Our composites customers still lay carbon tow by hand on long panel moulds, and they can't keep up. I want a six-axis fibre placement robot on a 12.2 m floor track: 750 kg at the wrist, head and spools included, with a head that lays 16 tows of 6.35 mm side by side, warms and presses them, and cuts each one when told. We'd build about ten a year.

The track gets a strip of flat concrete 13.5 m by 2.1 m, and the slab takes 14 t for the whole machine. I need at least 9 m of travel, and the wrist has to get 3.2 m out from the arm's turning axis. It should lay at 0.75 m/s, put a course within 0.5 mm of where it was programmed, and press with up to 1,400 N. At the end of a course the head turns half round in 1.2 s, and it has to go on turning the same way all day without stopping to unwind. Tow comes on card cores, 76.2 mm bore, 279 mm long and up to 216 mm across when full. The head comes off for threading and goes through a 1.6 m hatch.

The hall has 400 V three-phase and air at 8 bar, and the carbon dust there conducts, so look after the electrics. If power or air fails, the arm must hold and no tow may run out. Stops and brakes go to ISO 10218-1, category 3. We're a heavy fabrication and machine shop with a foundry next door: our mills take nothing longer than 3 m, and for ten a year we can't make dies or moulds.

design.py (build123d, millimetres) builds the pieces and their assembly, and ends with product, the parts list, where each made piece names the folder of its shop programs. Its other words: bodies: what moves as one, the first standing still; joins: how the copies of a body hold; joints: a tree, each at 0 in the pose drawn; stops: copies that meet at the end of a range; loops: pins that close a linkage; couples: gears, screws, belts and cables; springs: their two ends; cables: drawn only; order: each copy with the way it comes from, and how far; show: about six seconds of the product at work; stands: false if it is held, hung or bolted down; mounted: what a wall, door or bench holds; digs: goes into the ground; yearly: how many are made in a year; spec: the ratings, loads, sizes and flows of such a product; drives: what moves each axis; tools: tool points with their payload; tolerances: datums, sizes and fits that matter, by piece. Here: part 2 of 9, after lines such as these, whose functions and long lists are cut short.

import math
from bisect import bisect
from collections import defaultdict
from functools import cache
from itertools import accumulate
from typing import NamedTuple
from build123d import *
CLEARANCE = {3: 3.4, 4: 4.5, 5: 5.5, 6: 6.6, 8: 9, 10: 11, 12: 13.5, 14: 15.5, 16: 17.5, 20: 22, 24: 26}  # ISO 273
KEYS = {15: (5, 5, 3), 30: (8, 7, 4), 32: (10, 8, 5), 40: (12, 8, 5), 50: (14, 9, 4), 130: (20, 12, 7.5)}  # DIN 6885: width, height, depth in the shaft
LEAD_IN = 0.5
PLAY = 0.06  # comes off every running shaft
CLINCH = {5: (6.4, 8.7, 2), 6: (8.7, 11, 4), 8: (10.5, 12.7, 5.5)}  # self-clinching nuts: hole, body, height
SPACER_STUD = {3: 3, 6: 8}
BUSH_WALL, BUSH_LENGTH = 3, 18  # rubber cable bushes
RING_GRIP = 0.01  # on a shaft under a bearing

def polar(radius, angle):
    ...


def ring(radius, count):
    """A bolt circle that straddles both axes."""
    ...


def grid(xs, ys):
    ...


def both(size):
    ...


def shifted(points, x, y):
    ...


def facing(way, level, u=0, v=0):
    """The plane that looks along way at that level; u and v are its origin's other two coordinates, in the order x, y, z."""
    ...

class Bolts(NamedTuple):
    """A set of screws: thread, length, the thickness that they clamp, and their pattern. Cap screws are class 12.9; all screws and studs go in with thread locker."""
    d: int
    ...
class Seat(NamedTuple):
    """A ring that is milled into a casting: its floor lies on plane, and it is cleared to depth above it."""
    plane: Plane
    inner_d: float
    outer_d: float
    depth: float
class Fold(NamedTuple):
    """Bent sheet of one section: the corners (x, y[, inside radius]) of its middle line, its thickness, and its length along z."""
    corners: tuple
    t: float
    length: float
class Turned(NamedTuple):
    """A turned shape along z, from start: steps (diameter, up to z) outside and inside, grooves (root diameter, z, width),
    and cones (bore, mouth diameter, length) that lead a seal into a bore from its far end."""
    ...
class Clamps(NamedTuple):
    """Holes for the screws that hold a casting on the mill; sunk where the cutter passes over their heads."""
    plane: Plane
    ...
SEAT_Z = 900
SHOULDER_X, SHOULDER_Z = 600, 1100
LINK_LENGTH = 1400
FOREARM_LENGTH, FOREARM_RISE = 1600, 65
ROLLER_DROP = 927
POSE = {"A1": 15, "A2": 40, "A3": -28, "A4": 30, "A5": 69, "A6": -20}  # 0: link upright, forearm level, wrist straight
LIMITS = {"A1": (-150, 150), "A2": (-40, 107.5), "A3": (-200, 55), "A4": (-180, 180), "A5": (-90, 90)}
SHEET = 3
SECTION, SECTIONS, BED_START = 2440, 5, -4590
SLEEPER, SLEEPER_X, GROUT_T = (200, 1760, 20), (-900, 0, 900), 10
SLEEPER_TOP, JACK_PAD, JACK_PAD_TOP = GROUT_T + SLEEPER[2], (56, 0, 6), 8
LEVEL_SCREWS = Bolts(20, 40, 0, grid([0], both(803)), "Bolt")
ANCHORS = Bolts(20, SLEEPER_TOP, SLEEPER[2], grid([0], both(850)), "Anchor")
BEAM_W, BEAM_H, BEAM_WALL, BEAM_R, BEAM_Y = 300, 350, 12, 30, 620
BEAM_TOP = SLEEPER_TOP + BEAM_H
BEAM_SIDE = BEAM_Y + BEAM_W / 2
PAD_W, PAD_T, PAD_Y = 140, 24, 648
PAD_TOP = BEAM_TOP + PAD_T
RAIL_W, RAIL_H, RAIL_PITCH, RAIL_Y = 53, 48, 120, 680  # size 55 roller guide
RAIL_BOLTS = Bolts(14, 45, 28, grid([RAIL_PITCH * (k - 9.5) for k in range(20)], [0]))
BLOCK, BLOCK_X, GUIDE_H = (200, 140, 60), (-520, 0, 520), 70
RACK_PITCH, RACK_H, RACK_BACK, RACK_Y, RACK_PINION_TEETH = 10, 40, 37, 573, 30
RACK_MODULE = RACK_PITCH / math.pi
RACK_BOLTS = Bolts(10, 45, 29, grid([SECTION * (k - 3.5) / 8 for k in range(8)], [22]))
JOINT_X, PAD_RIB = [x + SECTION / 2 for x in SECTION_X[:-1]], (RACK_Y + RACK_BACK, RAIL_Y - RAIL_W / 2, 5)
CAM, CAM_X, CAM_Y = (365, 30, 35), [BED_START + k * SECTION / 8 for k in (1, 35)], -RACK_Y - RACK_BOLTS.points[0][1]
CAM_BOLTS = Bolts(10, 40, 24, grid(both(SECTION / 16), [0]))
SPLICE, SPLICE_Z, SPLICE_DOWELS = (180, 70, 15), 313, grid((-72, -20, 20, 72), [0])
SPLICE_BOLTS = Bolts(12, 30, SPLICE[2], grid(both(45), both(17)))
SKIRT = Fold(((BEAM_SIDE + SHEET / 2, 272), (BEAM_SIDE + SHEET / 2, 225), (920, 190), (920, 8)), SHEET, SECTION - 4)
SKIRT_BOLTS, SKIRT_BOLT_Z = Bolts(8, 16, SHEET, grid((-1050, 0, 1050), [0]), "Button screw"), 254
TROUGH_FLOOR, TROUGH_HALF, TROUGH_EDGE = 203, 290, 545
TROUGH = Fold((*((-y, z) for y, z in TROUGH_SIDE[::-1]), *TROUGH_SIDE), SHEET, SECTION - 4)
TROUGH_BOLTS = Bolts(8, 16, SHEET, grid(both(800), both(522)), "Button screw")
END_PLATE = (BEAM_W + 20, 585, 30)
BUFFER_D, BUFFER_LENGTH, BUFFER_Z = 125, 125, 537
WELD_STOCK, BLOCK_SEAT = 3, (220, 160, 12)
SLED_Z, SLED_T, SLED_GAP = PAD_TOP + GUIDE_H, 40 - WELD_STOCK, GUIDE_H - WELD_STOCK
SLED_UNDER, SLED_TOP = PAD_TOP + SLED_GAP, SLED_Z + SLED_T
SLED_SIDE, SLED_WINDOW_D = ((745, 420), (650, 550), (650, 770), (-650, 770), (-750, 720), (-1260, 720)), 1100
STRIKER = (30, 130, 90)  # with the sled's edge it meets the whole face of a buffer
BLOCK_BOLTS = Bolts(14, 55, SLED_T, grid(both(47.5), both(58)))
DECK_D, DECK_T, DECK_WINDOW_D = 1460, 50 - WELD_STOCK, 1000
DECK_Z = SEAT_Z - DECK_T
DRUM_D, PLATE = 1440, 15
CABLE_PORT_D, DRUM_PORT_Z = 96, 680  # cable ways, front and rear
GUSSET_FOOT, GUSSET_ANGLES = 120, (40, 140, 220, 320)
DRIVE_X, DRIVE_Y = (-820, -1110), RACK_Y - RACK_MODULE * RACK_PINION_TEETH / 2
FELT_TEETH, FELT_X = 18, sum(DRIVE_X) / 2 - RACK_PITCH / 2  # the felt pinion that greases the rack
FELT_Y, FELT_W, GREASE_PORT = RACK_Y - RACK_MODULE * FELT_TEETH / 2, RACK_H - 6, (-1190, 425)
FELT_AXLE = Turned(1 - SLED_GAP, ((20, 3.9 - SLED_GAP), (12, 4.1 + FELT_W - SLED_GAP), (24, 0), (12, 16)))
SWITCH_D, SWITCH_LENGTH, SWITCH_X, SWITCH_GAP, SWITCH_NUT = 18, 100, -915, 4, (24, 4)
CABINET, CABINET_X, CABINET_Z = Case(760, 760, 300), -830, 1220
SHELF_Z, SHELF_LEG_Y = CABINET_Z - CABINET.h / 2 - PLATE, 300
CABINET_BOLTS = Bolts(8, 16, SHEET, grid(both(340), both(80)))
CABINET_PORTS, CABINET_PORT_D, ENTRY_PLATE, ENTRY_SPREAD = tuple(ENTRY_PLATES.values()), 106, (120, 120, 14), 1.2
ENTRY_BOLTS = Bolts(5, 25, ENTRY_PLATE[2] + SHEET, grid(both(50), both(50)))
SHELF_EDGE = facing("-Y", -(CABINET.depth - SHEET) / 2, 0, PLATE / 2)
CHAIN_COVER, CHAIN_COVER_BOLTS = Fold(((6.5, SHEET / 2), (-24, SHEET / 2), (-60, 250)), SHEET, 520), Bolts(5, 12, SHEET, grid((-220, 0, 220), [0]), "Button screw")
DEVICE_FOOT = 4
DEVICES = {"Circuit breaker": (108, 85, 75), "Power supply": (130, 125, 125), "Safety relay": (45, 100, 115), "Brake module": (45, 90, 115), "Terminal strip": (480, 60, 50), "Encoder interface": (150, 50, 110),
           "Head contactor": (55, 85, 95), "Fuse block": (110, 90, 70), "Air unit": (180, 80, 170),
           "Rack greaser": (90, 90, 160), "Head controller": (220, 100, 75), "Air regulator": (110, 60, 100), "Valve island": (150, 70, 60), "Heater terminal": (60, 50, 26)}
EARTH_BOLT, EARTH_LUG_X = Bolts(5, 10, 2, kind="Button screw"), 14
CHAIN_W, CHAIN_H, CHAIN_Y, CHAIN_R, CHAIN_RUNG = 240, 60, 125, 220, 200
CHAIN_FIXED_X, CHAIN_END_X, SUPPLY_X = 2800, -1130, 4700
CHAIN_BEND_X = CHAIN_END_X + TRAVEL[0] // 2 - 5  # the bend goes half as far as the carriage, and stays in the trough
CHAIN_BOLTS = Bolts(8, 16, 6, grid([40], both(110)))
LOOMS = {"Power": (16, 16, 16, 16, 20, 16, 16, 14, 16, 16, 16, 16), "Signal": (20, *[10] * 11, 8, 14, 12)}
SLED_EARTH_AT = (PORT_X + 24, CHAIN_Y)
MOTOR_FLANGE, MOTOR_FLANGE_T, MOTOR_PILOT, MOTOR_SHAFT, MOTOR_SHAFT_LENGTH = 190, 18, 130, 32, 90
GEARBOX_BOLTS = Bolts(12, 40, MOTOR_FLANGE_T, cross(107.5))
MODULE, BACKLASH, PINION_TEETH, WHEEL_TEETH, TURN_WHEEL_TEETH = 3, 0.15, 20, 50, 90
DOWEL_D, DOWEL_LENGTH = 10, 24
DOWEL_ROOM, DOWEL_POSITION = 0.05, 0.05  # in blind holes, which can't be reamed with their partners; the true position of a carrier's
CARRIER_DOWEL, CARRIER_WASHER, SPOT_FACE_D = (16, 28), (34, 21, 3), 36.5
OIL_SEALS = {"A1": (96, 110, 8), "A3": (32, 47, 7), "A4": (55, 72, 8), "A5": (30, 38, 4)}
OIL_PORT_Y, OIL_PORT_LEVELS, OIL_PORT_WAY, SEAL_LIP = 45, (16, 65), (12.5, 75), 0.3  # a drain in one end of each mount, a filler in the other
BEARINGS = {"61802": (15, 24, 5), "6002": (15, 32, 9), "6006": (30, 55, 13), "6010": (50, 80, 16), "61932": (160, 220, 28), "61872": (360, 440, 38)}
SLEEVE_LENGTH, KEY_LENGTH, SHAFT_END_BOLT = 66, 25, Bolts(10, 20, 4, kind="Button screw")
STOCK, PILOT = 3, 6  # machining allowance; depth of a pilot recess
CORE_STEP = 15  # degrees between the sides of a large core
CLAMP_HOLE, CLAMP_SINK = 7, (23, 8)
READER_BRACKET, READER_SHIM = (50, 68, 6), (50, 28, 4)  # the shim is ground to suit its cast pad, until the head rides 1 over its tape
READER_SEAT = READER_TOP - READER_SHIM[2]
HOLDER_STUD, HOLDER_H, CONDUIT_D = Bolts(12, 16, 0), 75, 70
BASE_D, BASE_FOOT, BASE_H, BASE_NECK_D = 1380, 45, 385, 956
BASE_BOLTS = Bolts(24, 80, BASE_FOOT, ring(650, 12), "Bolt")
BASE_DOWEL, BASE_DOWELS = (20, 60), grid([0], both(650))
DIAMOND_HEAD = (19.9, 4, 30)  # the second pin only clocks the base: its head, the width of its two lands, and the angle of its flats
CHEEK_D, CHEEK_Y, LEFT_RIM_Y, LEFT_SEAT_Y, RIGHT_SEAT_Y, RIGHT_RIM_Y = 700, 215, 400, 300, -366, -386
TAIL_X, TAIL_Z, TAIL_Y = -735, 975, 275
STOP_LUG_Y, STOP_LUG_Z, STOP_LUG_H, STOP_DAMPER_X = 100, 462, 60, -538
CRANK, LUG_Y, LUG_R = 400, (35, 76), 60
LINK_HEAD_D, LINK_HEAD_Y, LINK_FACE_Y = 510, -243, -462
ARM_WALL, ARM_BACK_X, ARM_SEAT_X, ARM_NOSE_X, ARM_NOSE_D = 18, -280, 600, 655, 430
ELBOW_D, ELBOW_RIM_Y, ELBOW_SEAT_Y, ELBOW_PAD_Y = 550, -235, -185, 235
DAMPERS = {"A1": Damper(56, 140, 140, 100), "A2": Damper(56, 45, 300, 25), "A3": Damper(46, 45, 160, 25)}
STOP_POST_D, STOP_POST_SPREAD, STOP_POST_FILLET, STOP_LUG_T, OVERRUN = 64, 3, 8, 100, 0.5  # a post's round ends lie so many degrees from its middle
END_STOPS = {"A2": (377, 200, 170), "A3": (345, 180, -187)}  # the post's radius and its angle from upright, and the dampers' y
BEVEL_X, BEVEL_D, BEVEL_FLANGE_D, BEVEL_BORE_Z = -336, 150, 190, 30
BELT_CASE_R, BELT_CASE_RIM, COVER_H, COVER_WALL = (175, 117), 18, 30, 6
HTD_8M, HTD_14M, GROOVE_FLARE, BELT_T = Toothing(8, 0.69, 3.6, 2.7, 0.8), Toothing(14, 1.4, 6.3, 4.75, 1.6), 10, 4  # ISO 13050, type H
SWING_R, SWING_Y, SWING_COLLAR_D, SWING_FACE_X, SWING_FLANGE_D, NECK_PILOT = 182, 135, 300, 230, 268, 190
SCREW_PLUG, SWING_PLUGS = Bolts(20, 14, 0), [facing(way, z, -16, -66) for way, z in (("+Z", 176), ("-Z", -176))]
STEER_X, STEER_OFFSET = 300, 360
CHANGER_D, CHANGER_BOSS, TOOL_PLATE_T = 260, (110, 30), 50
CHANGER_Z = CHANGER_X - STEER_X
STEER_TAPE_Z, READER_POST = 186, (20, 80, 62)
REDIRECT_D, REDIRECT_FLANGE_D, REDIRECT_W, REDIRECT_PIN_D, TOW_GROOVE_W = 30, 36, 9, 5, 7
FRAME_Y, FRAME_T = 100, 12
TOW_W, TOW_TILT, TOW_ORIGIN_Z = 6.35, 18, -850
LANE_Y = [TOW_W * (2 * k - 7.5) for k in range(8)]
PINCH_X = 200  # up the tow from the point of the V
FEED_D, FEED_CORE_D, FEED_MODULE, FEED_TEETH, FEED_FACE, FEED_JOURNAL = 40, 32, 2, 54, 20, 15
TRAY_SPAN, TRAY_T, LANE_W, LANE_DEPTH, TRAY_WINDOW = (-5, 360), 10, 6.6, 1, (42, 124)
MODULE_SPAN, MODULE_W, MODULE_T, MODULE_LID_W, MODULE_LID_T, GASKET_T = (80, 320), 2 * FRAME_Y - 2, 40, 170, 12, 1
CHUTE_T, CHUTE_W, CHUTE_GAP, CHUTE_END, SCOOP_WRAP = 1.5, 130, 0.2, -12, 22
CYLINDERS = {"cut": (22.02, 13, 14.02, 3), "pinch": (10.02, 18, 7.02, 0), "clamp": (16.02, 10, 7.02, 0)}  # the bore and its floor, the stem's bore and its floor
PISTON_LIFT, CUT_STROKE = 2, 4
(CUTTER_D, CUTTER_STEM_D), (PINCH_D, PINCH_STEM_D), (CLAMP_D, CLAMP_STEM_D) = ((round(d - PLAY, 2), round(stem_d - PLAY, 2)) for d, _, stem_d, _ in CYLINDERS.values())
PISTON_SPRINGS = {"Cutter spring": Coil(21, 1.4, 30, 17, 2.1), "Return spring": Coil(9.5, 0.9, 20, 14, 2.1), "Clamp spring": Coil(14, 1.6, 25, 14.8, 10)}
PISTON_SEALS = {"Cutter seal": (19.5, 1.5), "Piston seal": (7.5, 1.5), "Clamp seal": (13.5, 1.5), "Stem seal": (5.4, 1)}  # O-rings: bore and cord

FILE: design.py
# Each cutter is a guillotine. Its slanted edge is 1.4 wider than the lane, between two legs that stay beside the shear bar and keep the tow under it.
# The blade floats on a pin in the piston's slot, and is changed when dull. The piston's shoulder ends the stroke on a bumper, and the edge meets nothing
BLADE, BLADE_EDGE, BLADE_EDGE_Y, BLADE_SLANT, BLADE_BEVEL, BLADE_LEAD = (13, 20, 1.6), 8, 3.6, 10, 35, (0.5, 20)
BLADE_TIP_Z, BLADE_PIN, BLADE_PIN_Z, SHEAR_GAP, BLADE_PLAY, BLADE_SLOT, STEM_SLOT = -3, (3, 12), 12.5, 0.01, 0.03, (3.5, 116), 2
BUMPER = (18, 14.2, 2)
CUTTER_PISTON = Turned(8, ((CUTTER_STEM_D, CYLINDERS["cut"][1] + BUMPER[2] + CUT_STROKE), (17.5, CYLINDERS["cut"][1] + PISTON_SPRINGS["Cutter spring"].fitted), (CUTTER_D, MODULE_T)), chamfer=0.3,
                       grooves=((PISTON_SEALS["Cutter seal"][0], 35, 2),))
# Each pinch piston carries a yoke with a needle roller; the yokes run in a slot, which keeps the rollers square to the tow
PINCH_ROLLER, PINCH_YOKE, PINCH_SLOT = (8, 4, 8), (10, 12.2, 11.5), (10.1, 116)
PINCH_PIN, PINCH_BORE, PINCH_PIN_Z = (PINCH_ROLLER[1], 12), PINCH_ROLLER[1] - 0.02, 8.5
PINCH_SHOULDER = PINCH_ROLLER[0] / 2 + PINCH_PIN_Z
PINCH_PISTON = Turned(PINCH_SHOULDER - 3.8, ((PINCH_BORE + 0.04, PINCH_SHOULDER), (PINCH_STEM_D, CYLINDERS["pinch"][1] - PISTON_LIFT + PISTON_SPRINGS["Return spring"].fitted), (PINCH_D, MODULE_T - PISTON_LIFT)),
                      chamfer=0.3, grooves=((PISTON_SEALS["Piston seal"][0], 34, 2),))
FEED_TYRE_W, GUARD_R, GUARD_H, GUARD_BOLTS = 116, 64, 45, Bolts(5, 12, 4, grid([0], both(72)), "Button screw")
FEED_ROLLER = Turned(-150, ((FEED_JOURNAL + RING_GRIP, -FRAME_Y), (19, -FEED_TYRE_W / 2), (FEED_CORE_D, FEED_TYRE_W / 2), (19, FRAME_Y), (FEED_JOURNAL + RING_GRIP, 150)))
FEED_KEY_Y, FEED_KEY_LENGTH = 128, 18
FEED_GEARBOX_BOLTS = Bolts(6, 20, 10, ring(54, 4))
ROLLER_D, ROLLER_X, ROLLER_W = 70, -40, 130
ROLLER_CORE = Turned(-ROLLER_W / 2, ((44, ROLLER_W / 2),), ((32, 9 - ROLLER_W / 2), (28, ROLLER_W / 2 - 9), (32, ROLLER_W / 2)))
GUIDE_ROLLER_X, GUIDE_ROOT_D = 400, 44
GUIDE_ROLLER = ROLLER_CORE._replace(outside=((49, ROLLER_W / 2),), grooves=tuple((GUIDE_ROOT_D, y, TOW_GROOVE_W) for y in LANE_Y))
AXLE, AXLE_BOLT = Turned(-FRAME_Y, ((15 + RING_GRIP, FRAME_Y),)), Bolts(6, 25, FRAME_T)
AXLE_SPACER = Turned(ROLLER_W / 2, ((20, FRAME_Y),), ((15.2, FRAME_Y),), 0.3)
# The heater's face lies on a ramp that starts at the nip. Its reflector hangs between two ceramic sockets, which shut the lamps' ends in
# and keep its heat from the frames. Of 4.5 kW the gold-backed lamps leave 450 W in it; 400 l/min of air through its bores keep it under 150 C.
HEATER, HEATER_AHEAD, HEATER_TILT, HEATER_POCKET = (130, 152, 32), 145, 25, (118, 16)
SOCKET_T, SOCKET_DEPTH, COOLING_Z = FRAME_Y - HEATER[1] / 2, 14, 8
HANDLE, HANDLE_FOOT = (76, 36, 8), 5
HEATER_BOLTS, SOCKET_BOLTS = Bolts(6, 30, FRAME_T + HANDLE_FOOT, grid(both(48), [COOLING_Z])), Bolts(5, 25, 14, grid(both(24), [COOLING_Z]))
HEATER_EARTH_AT = (-28, -20)
SHIELD_X, SHIELD_Z = (HEATER[0] + CHUTE_T) / 2, (CHUTE_T - HEATER[2]) / 2
HEAT_SHIELD, SHIELD_BOLTS = Fold(((SHIELD_X, 0), (SHIELD_X, SHIELD_Z), (SHIELD_X + 36, SHIELD_Z)), CHUTE_T, 148), Bolts(4, 6, CHUTE_T, grid(both(60), [-5.5]))
COOLING_X, COOLING_Y, COOLING_FITTING = -10, (0, *both(24), *both(48)), Turned(-8, ((8, 0), (14, 16)), ((5, 16),))
LAMP_D, LAMP_LENGTH, LAMP_AT = 10.6, HEATER[1] + 2 * SOCKET_DEPTH - 0.2, grid(range(-45, 46, 18), [-8])



WORLD = Location()
BASE = Pos(0, 0, SEAT_Z)
COLUMN = BASE * Rot(0, 0, POSE["A1"])
LINK = COLUMN * Pos(SHOULDER_X, 0, SHOULDER_Z) * Rot(0, POSE["A2"], 0)
ARM = LINK * Pos(0, 0, LINK_LENGTH) * Rot(0, POSE["A3"], 0)
FORK = ARM * Pos(FOREARM_LENGTH, 0, FOREARM_RISE) * Rot(POSE["A4"], 0, 0)
SWING = FORK * Rot(0, POSE["A5"], 0)
STEER = SWING * Plane((STEER_X, 0, 0), (0, -1, 0), (1, 0, 0)).location
SPINDLE = STEER * Rot(0, 0, POSE["A6"])
HEAD = SPINDLE * Plane((0, 0, CHANGER_Z), (0, -1, 0), (0, 0, -1)).location
FLIP = Rot(180, 0, 0)

CRANK_X, CRANK_Z = shifted([polar(CRANK, 180 - POSE["A2"])], SHOULDER_X - TAIL_X, SHOULDER_Z - TAIL_Z)[0]
BALANCER = COLUMN * Pos(TAIL_X, 0, TAIL_Z) * Rot(0, -math.degrees(math.atan2(CRANK_Z, CRANK_X)), 0)
BALANCER_LENGTH = math.hypot(CRANK_X, CRANK_Z)

# One side of the tow path: x runs up the tow, z out of its tray. The two feed rollers stand one gear apart.
FEED_X, FEED_SINK = FEED_MODULE * FEED_TEETH / 2, FEED_D / 2 + LANE_DEPTH
TOW_COS, TOW_SIN = polar(1, TOW_TILT)
TOW_PLANE = Plane((FEED_X - PINCH_X * TOW_SIN + FEED_SINK * TOW_COS, 0, TOW_ORIGIN_Z), (TOW_SIN, 0, TOW_COS), (TOW_COS, 0, -TOW_SIN))
HEATER_PLANE = Plane(Pos(ROLLER_X, 0, -ROLLER_DROP) * Rot(0, -HEATER_TILT, 0) * Pos(HEATER_AHEAD, 0, HEATER[2] / 2))


def on_frame(plane, points):
    """Where points (x, z) of a plane between the feed frames lie on those frames."""
    return tuple((p.X, p.Z) for p in (plane.from_local_coords((x, 0, z)) for x, z in points))


def mirrored(points):
    return (*points, *((-x, z) for x, z in points))


FEED_AT = mirrored(on_frame(TOW_PLANE, [(PINCH_X, -FEED_SINK)]))
GUIDE_AT = (GUIDE_ROLLER_X, -LANE_DEPTH - GUIDE_ROOT_D / 2)
AXLE_AT = ((ROLLER_X, ROLLER_D / 2 - ROLLER_DROP), *mirrored(on_frame(TOW_PLANE, [GUIDE_AT])))


def reader_plane(seat, d, angle):
    """On a scale's round seat of diameter d: z points outward, and y along the seat's z to the link that holds the read head."""
    outward = seat.from_local_coords((*polar(1, angle), 0)) - seat.origin
    return Plane(seat.origin + outward * d / 2, seat.z_dir.cross(outward), outward)


# Each scale: its middle plane on the link that carries it, and its seat's diameter.
SCALES = {"A1": (facing("+Z", BASE_H - 12), BASE_NECK_D), "A2": (facing("+Y", -CHEEK_Y - 10, SHOULDER_X, SHOULDER_Z), CHEEK_D - 2 * STOCK), "A3": (facing("-Y", ELBOW_RIM_Y + 10), ELBOW_D - 2 * STOCK),
          "A4": (facing("+X", ARM_NOSE_X - 12, 0, FOREARM_RISE), ARM_NOSE_D - 2 * STOCK), "A5": (facing("-Y", 9 - SWING_Y), SWING_COLLAR_D), "A6": (facing("-Z", STEER_TAPE_Z), CHANGER_D)}
# Each read head, on the neighbouring link.
READERS = {axis: reader_plane(plane, SCALES[axis][1], angle) for axis, plane, angle in (
    ("A1", SCALES["A1"][0], 205), ("A2", facing("+Y", -CHEEK_Y - 10), 8), ("A3", facing("-Y", ELBOW_RIM_Y + 10, 0, LINK_LENGTH), 120),
    ("A4", facing("+X", ARM_NOSE_X - 12 - FOREARM_LENGTH), -130), ("A5", SCALES["A5"][0], 90), ("A6", SCALES["A6"][0], 0))}


def post_plane(axis, way, y, x, z):
    """At the root of the post that stands beside the axis at (x, z); its x points at that axis."""
    radius, angle, _ = END_STOPS[axis]
    u, v = polar(radius, 90 - angle)
    return Plane((x + u, y, z + v), (-u, 0, -v), (0, way, 0))


def stop_seat(axis, side):
    """Where a damper stands on the moving link, at the lower (-1) or upper (1) limit: x points away from the axis, and z at the post."""
    radius, angle, y = END_STOPS[axis]
    turned = Rot(0, angle - LIMITS[axis][side > 0] - side * (STOP_POST_SPREAD + OVERRUN), 0)
    return Plane(turned * Plane((-side * (STOP_POST_D / 2 + DAMPERS[axis].length), y, radius), (0, 0, 1), (side, 0, 0)).location)


STOP_SEATS = {"A1": [facing(way, y, STOP_DAMPER_X, STOP_LUG_Z) for way, y in zip(("-Y", "+Y"), both(STOP_LUG_Y))], **{axis: [stop_seat(axis, side) for side in (-1, 1)] for axis in END_STOPS}}
# Conduit holders: z stands on the casting, x runs along the conduit.
HOLDERS = {"link": Plane((-60, LINK_FACE_Y, 1100), (0, 0, 1), (0, -1, 0)), "cover": facing("+Z", COVER_H, BEVEL_X)}


# ---------------------------------------------------------------- features

def outline(points, plane=Plane.XY):
    """A face through corners (x, y) or (x, y, radius)."""
    with BuildSketch(mode=Mode.PRIVATE) as sketch:
        area = sum(a[0] * b[1] - b[0] * a[1] for a, b in zip(points, [*points[1:], points[0]]))
        Polygon(*(p[:2] for p in (points if area > 0 else points[::-1])), align=None)
        for x, y, radius in (p for p in points if len(p) > 2):
            fillet(sketch.vertices().sort_by_distance((x, y, 0))[0], radius)
    return plane * sketch.sketch.face()


def symmetric(side):
    """An outline from its half above the x axis."""
    return (*side, *((x, -y, *rest) for x, y, *rest in side[::-1]))


def oblong(w, h, radius=0, plane=Plane.XY):
    return outline([(x * w / 2, y * h / 2, *([radius] if radius else [])) for x, y in ((1, 1), (-1, 1), (-1, -1), (1, -1))], plane)


def octagon(size, corner, plane=Plane.XY):
    half = size / 2
    return outline(symmetric(((half, half - corner), (half - corner, half), (corner - half, half), (-half, half - corner))), plane)


def oval(r0, r1, x, plane=Plane.XY):
    """The line of a belt round a circle r0 at the origin and a circle r1 at x."""
    way, angle = math.copysign(1, x), math.degrees(math.acos((r0 - r1) / x))
    (ax, ay), (bx, by) = polar(r0, angle), shifted([polar(r1, angle)], x, 0)[0]
    face = Face(Wire([Edge.make_three_point_arc((ax, ay), (-way * r0, 0), (ax, -ay)), Edge.make_line((ax, -ay), (bx, -by)),
                      Edge.make_three_point_arc((bx, -by), (x + way * r1, 0), (bx, by)), Edge.make_line((bx, by), (ax, ay))]))
    return plane * (face if face.normal_at().Z > 0 else -face)


def tangent(a, ra, b, rb):
    """The ends of a taut line from a circle about a to one about b; a radius is positive where the line goes round anticlockwise."""
    angle = math.degrees(math.atan2(b[1] - a[1], b[0] - a[0]) - math.asin((rb - ra) / math.dist(a, b))) - 90
    return shifted([polar(ra, angle)], *a)[0], shifted([polar(rb, angle)], *b)[0]


def block(xs, ys, zs, plane=Plane.XY, mode=Mode.ADD):
    add(plane * Solid.make_box(xs[1] - xs[0], ys[1] - ys[0], zs[1] - zs[0], Plane((xs[0], ys[0], zs[0]))), mode=mode)


def boss(d, z0, z1, plane=Plane.XY, points=((0, 0),), mode=Mode.ADD):
    add([plane * Solid.make_cylinder(d / 2, abs(z1 - z0), Plane((x, y, min(z0, z1)))) for x, y in points], mode=mode)


def bore(d, z0, z1, plane=Plane.XY, points=((0, 0),)):
    boss(d, z0, z1, plane, points, Mode.SUBTRACT)


def spin(profile, plane=Plane.XY, mode=Mode.ADD):
    """Revolves corners (radius, z[, fillet]) about the z of plane."""
    revolve(outline(profile, Plane(plane.origin, plane.x_dir, -plane.y_dir)), Axis(plane.origin, plane.z_dir), mode=mode)


def clear(bolts, plane, above=0, sink=0):
    """Clearance holes under the plane that the heads bear on, and counterbores sink deep over it."""
    bore(CLEARANCE[bolts.d], -bolts.grip, above, plane, bolts.points)
    if sink:
        bore(1.5 * bolts.d + 3, 0, sink, plane, bolts.points)


def tap(bolts, plane, depth=None):
    bore(bolts.d, -(depth or bolts.depth), 0, plane, bolts.points)


def clinch_holes(bolts, plane):
    bore(CLINCH[bolts.d][0], -SHEET, 0, plane, bolts.points)


def chain_of(start, steps, chamfer, way=1, cones=()):
    """Corners (radius, z) along stepped diameters, with a chamfer or a cone on each outer edge; way is -1 in a bore."""
    corners, radii = [], [-way * math.inf, *(d / 2 for d, _ in steps), -way * math.inf]
    for k, (z0, z1) in enumerate(zip([start, *(z for _, z in steps)], (z for _, z in steps))):
        before, r, after = radii[k:k + 3]
        corners += [(r - way * chamfer, z0), (r, z0 + chamfer)] if way * (r - before) > chamfer else [(r, z0)]
        mouth, length = next(((mouth_d / 2, length) for d, mouth_d, length in cones if d == 2 * r), (r - way * chamfer, chamfer))
        corners += [(r, z1 - length), (mouth, z1)] if way * (r - after) > chamfer else [(r, z1)]
    return list(dict.fromkeys(corners))


def turn(shape, plane=Plane.XY):
    inside = chain_of(shape.start, shape.inside, shape.chamfer, -1, shape.cones) or [(0, shape.start), (0, shape.outside[-1][1])]
    spin([*chain_of(shape.start, shape.outside, shape.chamfer), *inside[::-1]], plane)
    for root_d, z, width in shape.grooves:
        rim = max(root_d / 2 + 4, next(d for d, end in shape.outside if end > z) / 2 + 1)
        spin([(root_d / 2, z - width / 2), (rim, z - width / 2), (rim, z + width / 2), (root_d / 2, z + width / 2)], plane, Mode.SUBTRACT)


def mill_seats(seats):
    """Cuts each seat; one that is more than a spot face has a lead-in at the top of both its walls."""
    for plane, inner_d, outer_d, depth in seats:
        r0, r1 = inner_d / 2, outer_d / 2
        inner = [(r0 - LEAD_IN, depth), (r0, depth - LEAD_IN)] if r0 else [(0, depth)]
        mouth = [(r1, depth - LEAD_IN), (r1 + LEAD_IN, depth), *inner] if depth > STOCK else [(r1, depth), (r0, depth)]
        spin([(r0, 0), (r1, 0), *mouth], plane, Mode.SUBTRACT)


def seal_seat(axis, mouth):
    """A lip seal's seat under that plane."""
    _, d, width = OIL_SEALS[axis]
    return Seat(mouth.offset(-width - 1), 0, d, width + 1)


def carrier_holes(size, plane):
    """Screw holes, spot faces and the dowel's hole in the web that a reducer's carrier drives; plane is the cast face under the heads."""
    bolts, (dowel_d, dowel_length) = size.carrier_bolts, CARRIER_DOWEL
    clear(bolts, plane)
    bore(SPOT_FACE_D, -CARRIER_WASHER[2], STOCK, plane, bolts.points)
    bore(dowel_d + DOWEL_ROOM, 0, dowel_length / 2 + 2, plane.offset(-bolts.grip), size.dowels)


def clamp_holes(*sets):
    radius, sink = CLAMP_SINK[0] / 2, CLAMP_SINK[1]
    for plane, points, depth, sunk in sets:
        bore(CLAMP_HOLE, -depth, 0, plane, points)
        for point in points * sunk:
            spin([(0, 0), (radius, 0), (radius, -sink), (0, -sink - radius / math.tan(math.radians(59)))], Plane(plane.location * Pos(*point)), Mode.SUBTRACT)


def bend_radius(shape, corner):
    return corner[2] if len(corner) > 2 else 1.5 * shape.t


def fold(shape, plane=Plane.XY):
    """Bent sheet, its length centred on plane."""
    points, sides = [Vector(*c[:2]) for c in shape.corners], []
    normals = [Vector(0, 0, 1).cross(b - a).normalized() for a, b in zip(points, points[1:])]
    for side in (1, -1):
        corners = [tuple(points[0] + normals[0] * side * shape.t / 2)[:2]]
        for corner, point, a, b in zip(shape.corners[1:], points[1:], normals, normals[1:]):
            mitre = point + (a + b) * (side * shape.t / 2 / (1 + a.dot(b)))
            corners.append((mitre.X, mitre.Y, bend_radius(shape, corner) + shape.t * (a.cross(b).Z * side < 0)))
        sides += [*corners, tuple(points[-1] + normals[-1] * side * shape.t / 2)[:2]][::side]
    extrude(outline(sides, plane.offset(-shape.length / 2)), shape.length)


def key_top(d):
    return d / 2 + KEYS[d][1] - KEYS[d][2]


def keyway(d, z0, z1, plane=Plane.XY):
    block((0, key_top(d) + 0.3), both(KEYS[d][0] / 2), (z0, z1), plane, Mode.SUBTRACT)


def fitted_key(d, z0, z1):
    block((d / 2 - KEYS[d][2], key_top(d)), both(KEYS[d][0] / 2), (z0, z1))


def key_seat(d, z, length=KEY_LENGTH):
    width, height, depth = KEYS[d]
    extrude(oval(width / 2, width / 2, length - width, Plane((d / 2 - depth, 0, z - (length - width) / 2), (0, 0, 1), (1, 0, 0))), height, mode=Mode.SUBTRACT)


def gear_outline(module, teeth):
    """Involute teeth of 20 degrees, the first one on +x."""
    pitch = module * teeth / 2
    base, tip, root = pitch * math.cos(math.radians(20)), pitch + module, pitch - 1.25 * module
    foot, edges = max(base, root), []

    def involute(r):
        pressure = math.acos(min(base / r, 1))
        return math.tan(pressure) - pressure

    def flank(r, side, tooth):
        half = (math.pi * module / 2 - BACKLASH) / (2 * pitch) + involute(pitch) - involute(r)
        return Vector(*polar(r, 360 * tooth / teeth + side * math.degrees(half)))

    for k in range(teeth):
        for side in (-1, 1):
            edges.append(Edge.make_spline([flank(foot + (tip - foot) * step / 4, side, k) for step in range(5)]))
            if foot > root:
                edges.append(Edge.make_line(flank(root, side, k), flank(foot, side, k)))
        edges += [Edge.make_line(flank(tip, -1, k), flank(tip, 1, k)), Edge.make_line(flank(root, 1, k), flank(root, -1, k + 1))]
    return Face(Wire(edges))


def groove_circle(pulley):
    """The radius on which the grooves' bottom arcs have their centres."""
    return pulley.d / 2 - pulley.form.depth + pulley.form.bottom


def pulley_outline(pulley):
    """Each groove has a round bottom, flanks that flare outward, and rounded tips; the first lies on +x."""
    form, rim, step = pulley.form, pulley.d / 2, 360 / pulley.teeth
    centre, along, across = Vector(groove_circle(pulley), 0), Vector(*polar(1, GROOVE_FLARE)), Vector(*polar(1, GROOVE_FLARE + 90))
    foot = centre + across * (form.bottom + form.tip)
    tip = foot + along * (math.sqrt(foot.dot(along) ** 2 - foot.length ** 2 + (rim - form.tip) ** 2) - foot.dot(along))
    upper = [centre + across * form.bottom, tip - across * form.tip, tip + (tip.normalized() - across).normalized() * form.tip, tip.normalized() * rim]
    lower = [Vector(p.X, -p.Y) for p in upper]
    edges = [Edge.make_three_point_arc(lower[0], (rim - form.depth, 0), upper[0]), Edge.make_three_point_arc(upper[3], polar(rim, step / 2), lower[3].rotate(Axis.Z, step))]
    for flank in (upper, lower):
        edges += [Edge.make_line(*flank[:2]), Edge.make_three_point_arc(*flank[1:])]
    return Face(Wire([edge.rotate(Axis.Z, k * step) for k in range(pulley.teeth) for edge in edges]))


def reader_pad(axis, depth):
    """The cast pad that carries a read head's bracket on its shim."""
    extrude(oblong(56, 34, 8, Plane(READERS[axis].location * Pos(0, 45, READER_SEAT))), READER_SHIM[2] - depth)


def stop_lugs(axis, root_r, width):
    """The two buttresses that carry an end stop's dampers, from root_r outward; width: from and to y."""
    radius, _, y = END_STOPS[axis]
    tip, offset = DAMPERS[axis].d / 2 + 1, STOP_POST_D / 2 + DAMPERS[axis].length
    front, back = (math.sqrt(root_r ** 2 - reach ** 2) - radius for reach in (offset, offset + STOP_LUG_T))
    for seat in STOP_SEATS[axis]:
        side = Plane(seat.origin + Vector(0, width[0] - y, 0), seat.x_dir, -seat.y_dir)
        extrude(outline([(front, 0), (tip, 0), (tip - 14, -STOP_LUG_T / 2, 25), (back, -STOP_LUG_T)], side), width[1] - width[0], dir=(0, 1, 0))


def stop_post(axis, plane, height, foot):
    """An oblong post that lies along the blow, with a fillet to its foot."""
    half, radius = polar(END_STOPS[axis][0], STOP_POST_SPREAD)[1], STOP_POST_D / 2
    along, foot_r = Plane((0, -half, 0), (0, 1, 0), (0, 0, 1)), radius + STOP_POST_FILLET + 1
    with BuildPart(mode=Mode.PRIVATE) as post:
        extrude(oval(foot_r, foot_r, 2 * half, along), -foot)
        extrude(oval(radius, radius, 2 * half, along), height)
        fillet(post.faces().filter_by(Plane.XY).sort_by(Axis.Z)[1].inner_wires()[0].edges(), STOP_POST_FILLET)
    add(plane * post.part)


def cross_section(x, y0, y1, z0, z1, n, mid):
    """The outline across X at x: y0 to y1 wide at height mid, z0 to z1 high. n: 2 an ellipse, 3 full, 6 nearly square; (above, below) if they differ."""
    y, half, edges = (y0 + y1) / 2, (y1 - y0) / 2, []
    for high, power in zip((z1 - mid, z0 - mid), n if isinstance(n, tuple) else (n, n)):
        turns = [k * math.pi / 400 for k in range(401)]
        rise = [abs(math.sin(t)) ** (2 / power) if 0 < k < 400 else 0 for k, t in enumerate(turns)]
        fine = [Vector(x, y + half * math.copysign(abs(math.cos(t)) ** (2 / power), math.cos(t)), mid + high * r) for t, r in zip(turns, rise)]
        run = [0, *accumulate((b - a).length for a, b in zip(fine, fine[1:]))]
        spots = [(bisect(run, s := run[-1] * k / 12) - 1, s) for k in range(1, 12)]
        points = [fine[0], *(fine[i] + (fine[i + 1] - fine[i]) * ((s - run[i]) / (run[i + 1] - run[i])) for i, s in spots), fine[-1]]
        ways = [Vector(0, 0, way * high).normalized() * (run[-1] / 12) for way in (1, -1)]
        edges.append(Edge.make_spline(points, ways, parameters=list(range(13)), scale=False))
    return Wire(edges)


def barrel_end(row, depth):
    """Rows that close an end over depth, as a barrel about y."""
    x, y0, y1, z0, z1, n, mid = row
    return [(x + depth * (1 - math.sqrt(1 - f * f)), y0, y1, mid + (z0 - mid) * f, mid + (z1 - mid) * f, n, mid) for f in (0.2, 0.3, 0.4, 0.5, 0.6, 0.7, 0.8, 0.87, 0.93, 0.97, 0.99, 1)]


def even(rows, count):
    """Rows at even steps, on curves that pass through the given ones and never overshoot them: a loft through uneven sections bulges."""
    flat = [(*r[:5], *(r[5] if isinstance(r[5], tuple) else (r[5], r[5])), r[6]) for r in rows]
    steps = [math.hypot(b[0] - a[0], max(abs(v - u) for u, v in zip(a[1:5], b[1:5]))) for a, b in zip(flat, flat[1:])]
    rates = [[(v - u) / h for u, v in zip(a, b)] for a, b, h in zip(flat, flat[1:], steps)]
    slopes = [rates[0], *([2 * p * q / (p + q) if p * q > 0 else 0 for p, q in zip(a, b)] for a, b in zip(rates, rates[1:])), rates[-1]]
    out = []
    for i in range(count):
        s, k = i * sum(steps) / (count - 1), 0
        while k < len(steps) - 1 and s > steps[k]:
            s, k = s - steps[k], k + 1
        t, h = s / steps[k], steps[k]
        r = [(1 + 2 * t) * (1 - t) ** 2 * a + t * (1 - t) ** 2 * h * p + t * t * (3 - 2 * t) * b + t * t * (t - 1) * h * q for a, b, p, q in zip(flat[k], flat[k + 1], slopes[k], slopes[k + 1])]
        out.append((*r[:5], (r[5], r[6]), r[7]))
    return out


def laid_rows(rows, wall, end=0):
    """Rows set in by wall; end closes them as a barrel of that depth."""
    def slope(k, i):
        a, b = rows[max(k - 1, 0)], rows[min(k + 1, len(rows) - 1)]
        return (b[i] - a[i]) / (b[0] - a[0])

    laid = [(r[0], *(r[i] + wall * math.hypot(1, slope(k, i)) * (1 if i % 2 else -1) for i in range(1, 5)), *r[5:]) for k, r in enumerate(rows)]
    if end:
        laid = laid[:-1] + barrel_end((laid[-1][0] - wall, *laid[-1][1:]), wall - end)[::-1]
    return laid


def body(rows, wall=0, end=0, at=Plane.XY):
    """A smooth solid along x through rows. With wall: the core inside it."""
    count = 2 * len(rows) + (0 if wall else 12 * bool(end))
    return Solid.make_loft([at * cross_section(*r) for r in even(laid_rows(rows, wall, end), count)], ruled=bool(wall))


def flat_core(rows, wall, at=Plane.XY):
    """The room inside a large casting, with flat sides at even angles"""
    def corners(x, y0, y1, z0, z1, n, mid):
        sides = []
        for cos, sin in (polar(1, angle) for angle in range(0, 360, CORE_STEP)):
            power, high = n[sin < 0] / (n[sin < 0] - 1), (z0 if sin < 0 else z1) - mid
            sides.append((cos, sin, cos * (y0 + y1) / 2 + sin * mid + (abs(cos * (y1 - y0) / 2) ** power + abs(sin * high) ** power) ** (1 / power)))
        wedge = math.sin(math.radians(CORE_STEP))
        return [at.from_local_coords((x, (g * t - h * s) / wedge, (h * c - g * d) / wedge)) for (c, s, g), (d, t, h) in zip(sides, sides[1:] + sides[:1])]

    rims = [corners(*row) for row in even(laid_rows(rows, wall), 2 * len(rows))]
    flats = [(a[k - 1], a[k], b[k], b[k - 1]) for a, b in zip(rims, rims[1:]) for k in range(len(a))]
    return Solid(Shell([Face(Wire.make_polygon(points)) for points in (rims[0], *flats, rims[-1])]))


# ---------------------------------------------------------------- standard parts

HEADS = {"Screw": {3: 5.5, 4: 7, 5: 8.5, 6: 10, 8: 13, 10: 16, 12: 18, 14: 21, 16: 24, 20: 30}, "Button screw": {5: 9.5, 6: 10.5, 8: 14, 10: 17.5}}  # ISO 4762, ISO 7380


def hexagon(flats, plane=Plane.XY):
    return outline([polar(flats / math.sqrt(3), a) for a in range(0, 360, 60)], plane)


def make_screw(kind, d, length):
    with BuildPart() as screw:
        spin([(0, -length), (d / 2 - LEAD_IN, -length), (d / 2, LEAD_IN - length), (d / 2, 0), (0, 0)])
        if kind == "Screw":
            boss(HEADS[kind][d], 0, d)
            extrude(hexagon(0.8 * d, facing("+Z", d)), -0.55 * d, mode=Mode.SUBTRACT)
        elif kind == "Button screw":
            spin([(0, 0), (HEADS[kind][d] / 2, 0), (HEADS[kind][d] / 2, 0.15 * d), (0.42 * d, 0.55 * d), (0, 0.55 * d)])
            extrude(hexagon(0.62 * d, facing("+Z", 0.55 * d)), -0.35 * d, mode=Mode.SUBTRACT)
        else:
            extrude(hexagon(1.5 * d), 0.625 * d)
    return screw.part


def make_nut(d, flats, height):
    with BuildPart() as nut:
        extrude(hexagon(flats), height)
        bore(d, 0, height)
    return nut.part


def make_clinch_nut(d):
    shank, outside, height = CLINCH[d]
    with BuildPart() as nut:
        spin([(d / 2, -0.9), (shank / 2, -0.9), (shank / 2, 0), (outside / 2, 0), (outside / 2, height), (d / 2, height)])
    return nut.part


def make_cable_bush(port_d):
    outer, inner = port_d / 2, port_d / 2 - BUSH_WALL
    with BuildPart() as bush:
        spin([(inner, -BUSH_LENGTH), (outer - 1, -BUSH_LENGTH), (outer, 1 - BUSH_LENGTH), (outer, 0), (outer + 5, 0), (outer + 5, BUSH_WALL), (inner, BUSH_WALL, 2)])
    return bush.part


def make_earth_lug():
    with BuildPart() as lug:
        extrude(oval(6, 4, EARTH_LUG_X), EARTH_BOLT.grip)
        clear(EARTH_BOLT, facing("+Z", EARTH_BOLT.grip))
    return lug.part


def make_turned(shape):
    with BuildPart() as piece:
        turn(shape)
    return piece.part


def make_dowel(d, length):
    return make_turned(Turned(0, ((d, length),), chamfer=d / 10))


def make_diamond_pin():
    (d, length), (head_d, land, angle) = BASE_DOWEL, DIAMOND_HEAD
    ridge = land / 2 + d / 2 * math.tan(math.radians(angle))
    with BuildPart() as pin:
        turn(Turned(0, ((d, length / 2), (head_d, length)), chamfer=d / 10))
        for side in (-1, 1):
            flats = [(x, side * y) for x, y in ((-d / 2, land / 2), (0, ridge), (d / 2, land / 2), (d / 2, d), (-d / 2, d))]
            extrude(outline(flats, facing("+Z", length / 2)), length / 2, mode=Mode.SUBTRACT)
    return pin.part


def make_ring(outer_d, inner_d, length):
    with BuildPart() as piece:
        boss(outer_d, 0, length)
        if inner_d:
            bore(inner_d, 0, length)
    return piece.part


def make_groove_ring(outer_d, groove):
    root_d, _, width = groove
    return make_ring(outer_d, root_d, width - 0.2)


def make_coil(spring):
    return make_ring(spring.d, spring.d - 2 * spring.wire, spring.fitted)


def make_o_ring(mean_d, cord):
    with BuildPart() as seal:
        Torus(mean_d / 2, cord / 2)
    return seal.part


def make_key(d, length=KEY_LENGTH):
    width, height, depth = KEYS[d]
    with BuildPart() as key:
        extrude(oval(width / 2, width / 2, length - width, Plane((d / 2 - depth, 0, (width - length) / 2), (0, 0, 1), (1, 0, 0))), height)
    return key.part


def make_race(size, inner):
    small, large, width = BEARINGS[size]
    race, ridge = (small + 0.32 * (large - small)) / 2 + 0.02 * (not inner), width / 10
    seat, edge = (small / 2, 0.4) if inner else (large / 2 - 0.025, -0.4)
    with BuildPart() as piece:
        spin([(seat, abs(edge)), (seat + edge, 0), (race, 0), (race, width / 2 - ridge), (race + ridge, width / 2), (race, width / 2 + ridge), (race, width), (seat + edge, width), (seat, width - abs(edge))])
    return piece.part


def make_oil_seal(axis):
    shaft_d, seat_d, width = OIL_SEALS[axis]
    shaft, seat, wall = shaft_d / 2, seat_d / 2, width / 4
    with BuildPart() as seal:
        spin([(shaft + wall / 2, 0), (seat, 0), (seat, width), (seat - wall, width), (seat - wall, wall), (shaft + 1.5 * wall, wall), (shaft + wall, width - wall / 2), (shaft - SEAL_LIP, width - wall)])
    return seal.part


def make_spacer(d, length):
    with BuildPart() as spacer:
        extrude(hexagon(1.8 * d), length)
        boss(d, -SPACER_STUD[d], 0)
        bore(d, length - 2 * d, length)
    return spacer.part


def device_bolts(name):
    return Bolts(5, 10, DEVICE_FOOT, grid(both(DEVICES[name][0] / 2 + 10), [0]))


def make_device(name):
    """A boxed unit on a foot plate, with a keyed socket in its face."""
    w, h, depth = DEVICES[name]
    with BuildPart() as device:
        extrude(oblong(w + 40, h), DEVICE_FOOT)
        extrude(oblong(w, h - 2, 4), depth)
        extrude(outline([(-10, -7), (10, -7), (10, 3), (6, 7), (-10, 7)], facing("+Z", depth)), -6, mode=Mode.SUBTRACT)
        clear(device_bolts(name), facing("+Z", DEVICE_FOOT))
    return device.part


def make_screw_plug():
    with BuildPart() as piece:
        turn(Turned(-SCREW_PLUG.length, ((SCREW_PLUG.d, 0), (SCREW_PLUG.d + 5, 4))))
        extrude(hexagon(SCREW_PLUG.d / 2, facing("+Z", 4)), -7.5, mode=Mode.SUBTRACT)
    return piece.part


def make_buffer(d, length):
    with BuildPart() as buffer:
        spin([(0, 0), (d / 2, 0), (d / 2, length, d / 8), (0, length)])
        boss(HOLDER_STUD.d, -HOLDER_STUD.length, 0)
    return buffer.part


def make_conduit_holder():
    with BuildPart() as holder:
        boss(HOLDER_STUD.d, -HOLDER_STUD.length, 0)
        boss(40, 0, HOLDER_H - CONDUIT_D / 2)
        boss(CONDUIT_D + 30, -24, 24, facing("+X", 0, 0, HOLDER_H))
        bore(CONDUIT_D + 6, -24, 24, facing("+X", 0, 0, HOLDER_H))
    return holder.part


# ---------------------------------------------------------------- track bed

def make_sleeper():
    top = facing("+Z", SLEEPER[2])
    with BuildPart() as sleeper:
        extrude(oblong(*SLEEPER[:2]), SLEEPER[2])
        clear(ANCHORS, top)
        tap(LEVEL_SCREWS, top, SLEEPER[2])
    return sleeper.part


def make_grout():
    with BuildPart() as grout:
        extrude(oblong(*SLEEPER[:2]), GROUT_T)
        bore(JACK_PAD[0], JACK_PAD_TOP - JACK_PAD[2], JACK_PAD_TOP, points=LEVEL_SCREWS.points)
        bore(CLEARANCE[LEVEL_SCREWS.d], JACK_PAD_TOP, GROUT_T, points=LEVEL_SCREWS.points)
        clear(ANCHORS, facing("+Z", GROUT_T))
    return grout.part


def make_striker():
    with BuildPart() as striker:
        extrude(oblong(*STRIKER[:2]), STRIKER[2])
    return striker.part


def make_beam():
    with BuildPart() as beam:
        with BuildSketch(facing("+X", -SECTION / 2, BEAM_Y, BEAM_TOP - BEAM_H / 2)):
            RectangleRounded(BEAM_W, BEAM_H, BEAM_R)
            RectangleRounded(BEAM_W - 2 * BEAM_WALL, BEAM_H - 2 * BEAM_WALL, BEAM_R - BEAM_WALL, mode=Mode.SUBTRACT)
        extrude(amount=SECTION)
        for x in both(SECTION / 2):
            tap(SPLICE_BOLTS, facing("+Y", BEAM_SIDE, x, SPLICE_Z))
            bore(DOWEL_D - 0.01, -BEAM_WALL, 0, facing("+Y", BEAM_SIDE, x, SPLICE_Z), SPLICE_DOWELS)
        tap(SKIRT_BOLTS, facing("+Y", BEAM_SIDE, 0, SKIRT_BOLT_Z))
        tap(TROUGH_BOLTS, facing("+Z", BEAM_TOP))
    return beam.part

def make_rail_pad():
    with BuildPart() as pad:
        extrude(oblong(SECTION - 2, PAD_W, 0, facing("+Z", BEAM_TOP, 0, PAD_Y)), PAD_T)
        block(both(SECTION / 2 - 1), PAD_RIB[:2], (PAD_TOP, PAD_TOP + PAD_RIB[2]))
        for x in both(SECTION / 2):
            tap(RAIL_BOLTS, facing("+Z", PAD_TOP, x, RAIL_Y), PAD_T)
        tap(RACK_BOLTS, facing("+Z", PAD_TOP, 0, RACK_Y), PAD_T)
    return pad.part


def make_switch_cam():
    with BuildPart() as cam:
        extrude(oblong(*CAM[:2]), CAM[2])
        clear(CAM_BOLTS, facing("+Z", CAM_BOLTS.grip), sink=CAM[2])
    return cam.part


def make_splice_plate():
    with BuildPart() as plate:
        extrude(oblong(*SPLICE[:2], 8), SPLICE[2])
        clear(SPLICE_BOLTS, facing("+Z", SPLICE[2]))
        bore(DOWEL_D + 0.02, 0, SPLICE[2], points=SPLICE_DOWELS)
    return plate.part


def make_end_plate():
    w, h, t = END_PLATE
    with BuildPart() as plate:
        extrude(outline([(-w / 2, 20, 8), (w / 2, 20, 8), (w / 2, PAD_TOP, 20), (70, 20 + h, 20), (-70, 20 + h, 20), (-w / 2, PAD_TOP, 20)]), t)
        tap(HOLDER_STUD, facing("+Z", t, 0, BUFFER_Z), t)
    return plate.part


def make_skirt():
    with BuildPart() as skirt:
        fold(SKIRT, Plane.YZ)
        clear(SKIRT_BOLTS, facing("+Y", BEAM_SIDE + SHEET, 0, SKIRT_BOLT_Z))
    return skirt.part


def make_trough():
    with BuildPart() as trough:
        fold(TROUGH, Plane.YZ)
        clear(TROUGH_BOLTS, facing("+Z", BEAM_TOP + SHEET))
        for y in both(CHAIN_Y):
            clinch_holes(CHAIN_BOLTS, facing("+Z", TROUGH_FLOOR, (CHAIN_FIXED_X - BED_START) % SECTION - SECTION / 2, y))
    return trough.part


def rail_section(x, grow=0):
    half = RAIL_W / 2 + grow
    side = [(half, 0), (half, 14 + grow), (half - 8, 22 + grow), (half - 8, 26 - grow), (half, 34 - grow), (half, RAIL_H - 6 + grow), (half - 6, RAIL_H + grow)]
    return outline([*side, *((-y, z) for y, z in side[::-1])], facing("+X", x))


def make_rail(length, bolts):
    with BuildPart() as rail:
        extrude(rail_section(-length / 2), length)
        clear(bolts, facing("+Z", bolts.grip), sink=RAIL_H)
    return rail.part


def make_guide_block():
    length, w, h = BLOCK
    with BuildPart() as piece:
        block(both(length / 2), both(50), (GUIDE_H - h, GUIDE_H - 4))
        block(both(length / 2 - 28), both(w / 2), (GUIDE_H - 24, GUIDE_H))
        extrude(rail_section(-length / 2, 0.03), length, mode=Mode.SUBTRACT)
        tap(BLOCK_BOLTS, facing("+Z", GUIDE_H))
    return piece.part


def make_rack(length, bolts):
    slope, teeth = math.tan(math.radians(20)) * RACK_MODULE, []
    tip, root = RACK_PITCH / 4 - slope - BACKLASH / 2, RACK_PITCH / 4 + 1.25 * slope - BACKLASH / 2
    for x in range((RACK_PITCH - length) // 2, length // 2, RACK_PITCH):
        teeth += [(x - root, 1.25 * RACK_MODULE), (x - tip, -RACK_MODULE), (x + tip, -RACK_MODULE), (x + root, 1.25 * RACK_MODULE)]
    with BuildPart() as rack:
        extrude(outline([*teeth, (length / 2, teeth[0][1]), (length / 2, RACK_BACK), (-length / 2, RACK_BACK), (-length / 2, teeth[0][1])]), RACK_H)
        clear(bolts, facing("+Z", bolts.grip), sink=RACK_H)
    return rack.part


CHAIN_LOW = TROUGH_FLOOR + CHAIN_H / 2
CHAIN_LOOP = facing("+X", CHAIN_BEND_X, 0, CHAIN_LOW + CHAIN_H + 0.5)
CHAIN_AXIS = Axis((CHAIN_BEND_X, 0, CHAIN_LOOP.origin.Z + CHAIN_R), (0, 1, 0))
CHAIN_HIGH = CHAIN_LOOP.origin.Z + 2 * CHAIN_R
CHAIN_SIDE, CHAIN_BAR = 14, 20


def chain_run(z, x0, x1):
    for side in both(CHAIN_W / 2 - CHAIN_SIDE / 2):
        block((x0, x1), (side - CHAIN_SIDE / 2, side + CHAIN_SIDE / 2), (z - CHAIN_H / 2, z + CHAIN_H / 2))
    add([Solid.make_box(45, CHAIN_W - CHAIN_SIDE, CHAIN_BAR, Plane((x, (CHAIN_SIDE - CHAIN_W) / 2, level))) for x in range(x0 + 60, x1 - 45, CHAIN_RUNG) for level in (z - CHAIN_H / 2, z + CHAIN_H / 2 - CHAIN_BAR)])


def make_chain_run():
    with BuildPart() as chain:
        chain_run(CHAIN_LOW, CHAIN_BEND_X - 60, CHAIN_FIXED_X)
        block((CHAIN_FIXED_X - 10, CHAIN_FIXED_X + 80), both(CHAIN_W / 2), (TROUGH_FLOOR, TROUGH_FLOOR + CHAIN_BOLTS.grip))
        clear(CHAIN_BOLTS, facing("+Z", TROUGH_FLOOR + CHAIN_BOLTS.grip, CHAIN_FIXED_X))
    return chain.part


def make_chain_loop():
    with BuildPart() as chain:
        chain_run(CHAIN_HIGH, CHAIN_BEND_X, CHAIN_END_X)
        for side in both(CHAIN_W / 2 - CHAIN_SIDE / 2):
            revolve(oblong(CHAIN_SIDE, CHAIN_H, 0, Plane(CHAIN_LOOP.location * Pos(side, 0))), CHAIN_AXIS, 180)
        bar = Solid.revolve(oblong(CHAIN_W - CHAIN_SIDE, CHAIN_BAR - 1, 0, Plane(CHAIN_LOOP.location * Pos(0, (CHAIN_BAR + 1 - CHAIN_H) / 2))), 12, CHAIN_AXIS)
        add([bar.rotate(CHAIN_AXIS, angle) for angle in range(12, 180, 36)])
        block((CHAIN_END_X - 8, CHAIN_END_X), both(CHAIN_W / 2), (SLED_TOP, CHAIN_HIGH - CHAIN_H / 2 + CHAIN_BAR))
        block((CHAIN_END_X, CHAIN_END_X + 65), both(CHAIN_W / 2), (SLED_TOP, SLED_TOP + CHAIN_BOLTS.grip))
        clear(CHAIN_BOLTS, facing("+Z", SLED_TOP + CHAIN_BOLTS.grip, CHAIN_END_X))
    return chain.part


def loom_places(loom):
    """The y of each cable; their sheaths lie a little flat against each other."""
    widths = [d - 0.4 for d in LOOMS[loom]]
    return [end - (width + sum(widths)) / 2 for width, end in zip(widths, accumulate(widths))]


def loom_section(loom, plane):
    with BuildSketch(mode=Mode.PRIVATE) as sketch:
        for d, y in zip(LOOMS[loom], loom_places(loom)):
            with Locations((y, 0)):
                RegularPolygon(d / 2, 16)
    return plane * sketch.sketch.face()


def make_loom_run(loom):
    with BuildPart() as cables:
        extrude(loom_section(loom, facing("+X", CHAIN_BEND_X, 0, CHAIN_LOW)), SUPPLY_X - CHAIN_BEND_X)
    return cables.part


def make_loom_loop(loom):
    with BuildPart() as cables:
        revolve(loom_section(loom, CHAIN_LOOP), CHAIN_AXIS, 180)
        extrude(loom_section(loom, facing("+X", CHAIN_BEND_X, 0, CHAIN_HIGH)), CHAIN_END_X - CHAIN_BEND_X)
    return cables.part


def make_chain_cover():
    with BuildPart() as cover:
        fold(CHAIN_COVER, Plane.YZ)
        clear(CHAIN_COVER_BOLTS, facing("+Z", SHEET))
    return cover.part


# ---------------------------------------------------------------- carriage

SLED_DEVICES = {"Air unit": (-1020, -440), "Rack greaser": (-1185, 355)}
BLOCK_SEATS = [facing("-Z", 0, x, y) for x, y in grid(BLOCK_X, both(RAIL_Y))]
SLED_CLAMPS, DECK_CLAMPS = Clamps(facing("-Z", -WELD_STOCK), ring(660, 8), SLED_T + WELD_STOCK), Clamps(facing("+Z", DECK_T), ring(540, 6), DECK_T, sunk=True)


def make_sled():
    with BuildPart() as sled:
        extrude(outline([(x, y, 30) for x, y in symmetric(SLED_SIDE)], facing("+Z", -WELD_STOCK)), SLED_T + WELD_STOCK)
        bore(SLED_WINDOW_D, -WELD_STOCK, SLED_T)
        for seat in BLOCK_SEATS:
            extrude(oblong(*BLOCK_SEAT, seat), WELD_STOCK, mode=Mode.SUBTRACT)
            clear(BLOCK_BOLTS, seat)
        for x in DRIVE_X:
            bore(MOTOR_PILOT + 2, -WELD_STOCK, SLED_T, facing("+Z", 0, x, DRIVE_Y))
            tap(GEARBOX_BOLTS, facing("+Z", SLED_T, x, DRIVE_Y))
        for y in both(CHAIN_Y):
            tap(CHAIN_BOLTS, facing("+Z", SLED_T, CHAIN_END_X, y))
        for name, at in SLED_DEVICES.items():
            tap(device_bolts(name), facing("+Z", SLED_T, *at))
        tap(EARTH_BOLT, facing("+Z", SLED_T, *SLED_EARTH_AT))
        bore(SWITCH_D + 0.5, -WELD_STOCK, SLED_T, points=[(SWITCH_X, CAM_Y)])
        bore(CLEARANCE[12], -WELD_STOCK, SLED_T, points=[GREASE_PORT])
        tap(HOLDER_STUD, facing("-Z", -WELD_STOCK, FELT_X, FELT_Y))
        clamp_holes(SLED_CLAMPS)
    return sled.part


def make_felt_pinion():
    with BuildPart() as pinion:
        extrude(gear_outline(RACK_MODULE, FELT_TEETH), FELT_W, dir=(0, 0, 1))
        bore(FELT_AXLE.outside[1][0] + PLAY, 0, FELT_W)
    return pinion.part


def make_drum():
    with BuildPart() as drum:
        boss(DRUM_D, SLED_TOP, DECK_Z)
        bore(DRUM_D - 2 * PLATE, SLED_TOP, DECK_Z)
        bore(CABLE_PORT_D, *both(DRUM_D), facing("+X", 0, 0, DRUM_PORT_Z))
    return drum.part


def make_deck():
    with BuildPart() as deck:
        boss(DECK_D, 0, DECK_T)
        bore(DECK_WINDOW_D, 0, DECK_T)
        tap(BASE_BOLTS, facing("+Z", DECK_T), DECK_T)
        bore(BASE_DOWEL[0] - 0.02, 0, DECK_T, points=BASE_DOWELS)
        # a driver reaches the middle blocks' inner screws through these
        bore(32, 0, DECK_T, points=[(x, side * (RAIL_Y - y)) for x, y in BLOCK_BOLTS.points if y > 0 for side in (-1, 1)])
        clamp_holes(DECK_CLAMPS)
    return deck.part


def make_gusset():
    radius = DRUM_D / 2
    with BuildPart() as gusset:
        extrude(outline([(radius, SLED_TOP), (radius + GUSSET_FOOT, SLED_TOP), (radius + GUSSET_FOOT, SLED_TOP + 40), (radius + PLATE, DECK_Z), (radius, DECK_Z)]), PLATE)
    return gusset.part


def make_shelf_leg():
    with BuildPart() as leg:
        extrude(oblong(CABINET.depth - 40, SHELF_Z - SLED_TOP), PLATE)
        bore(140, 0, PLATE)
    return leg.part


def make_shelf():
    with BuildPart() as shelf:
        extrude(oblong(CABINET.w, CABINET.depth - SHEET, 10), PLATE)
        bore(CABINET_PORT_D, 0, PLATE, points=CABINET_PORTS)
        tap(CABINET_BOLTS, facing("+Z", PLATE))
        for at in CABINET_PORTS:
            tap(ENTRY_BOLTS, facing("+Z", PLATE, *at), PLATE)
        tap(CHAIN_COVER_BOLTS, SHELF_EDGE)
    return shelf.part
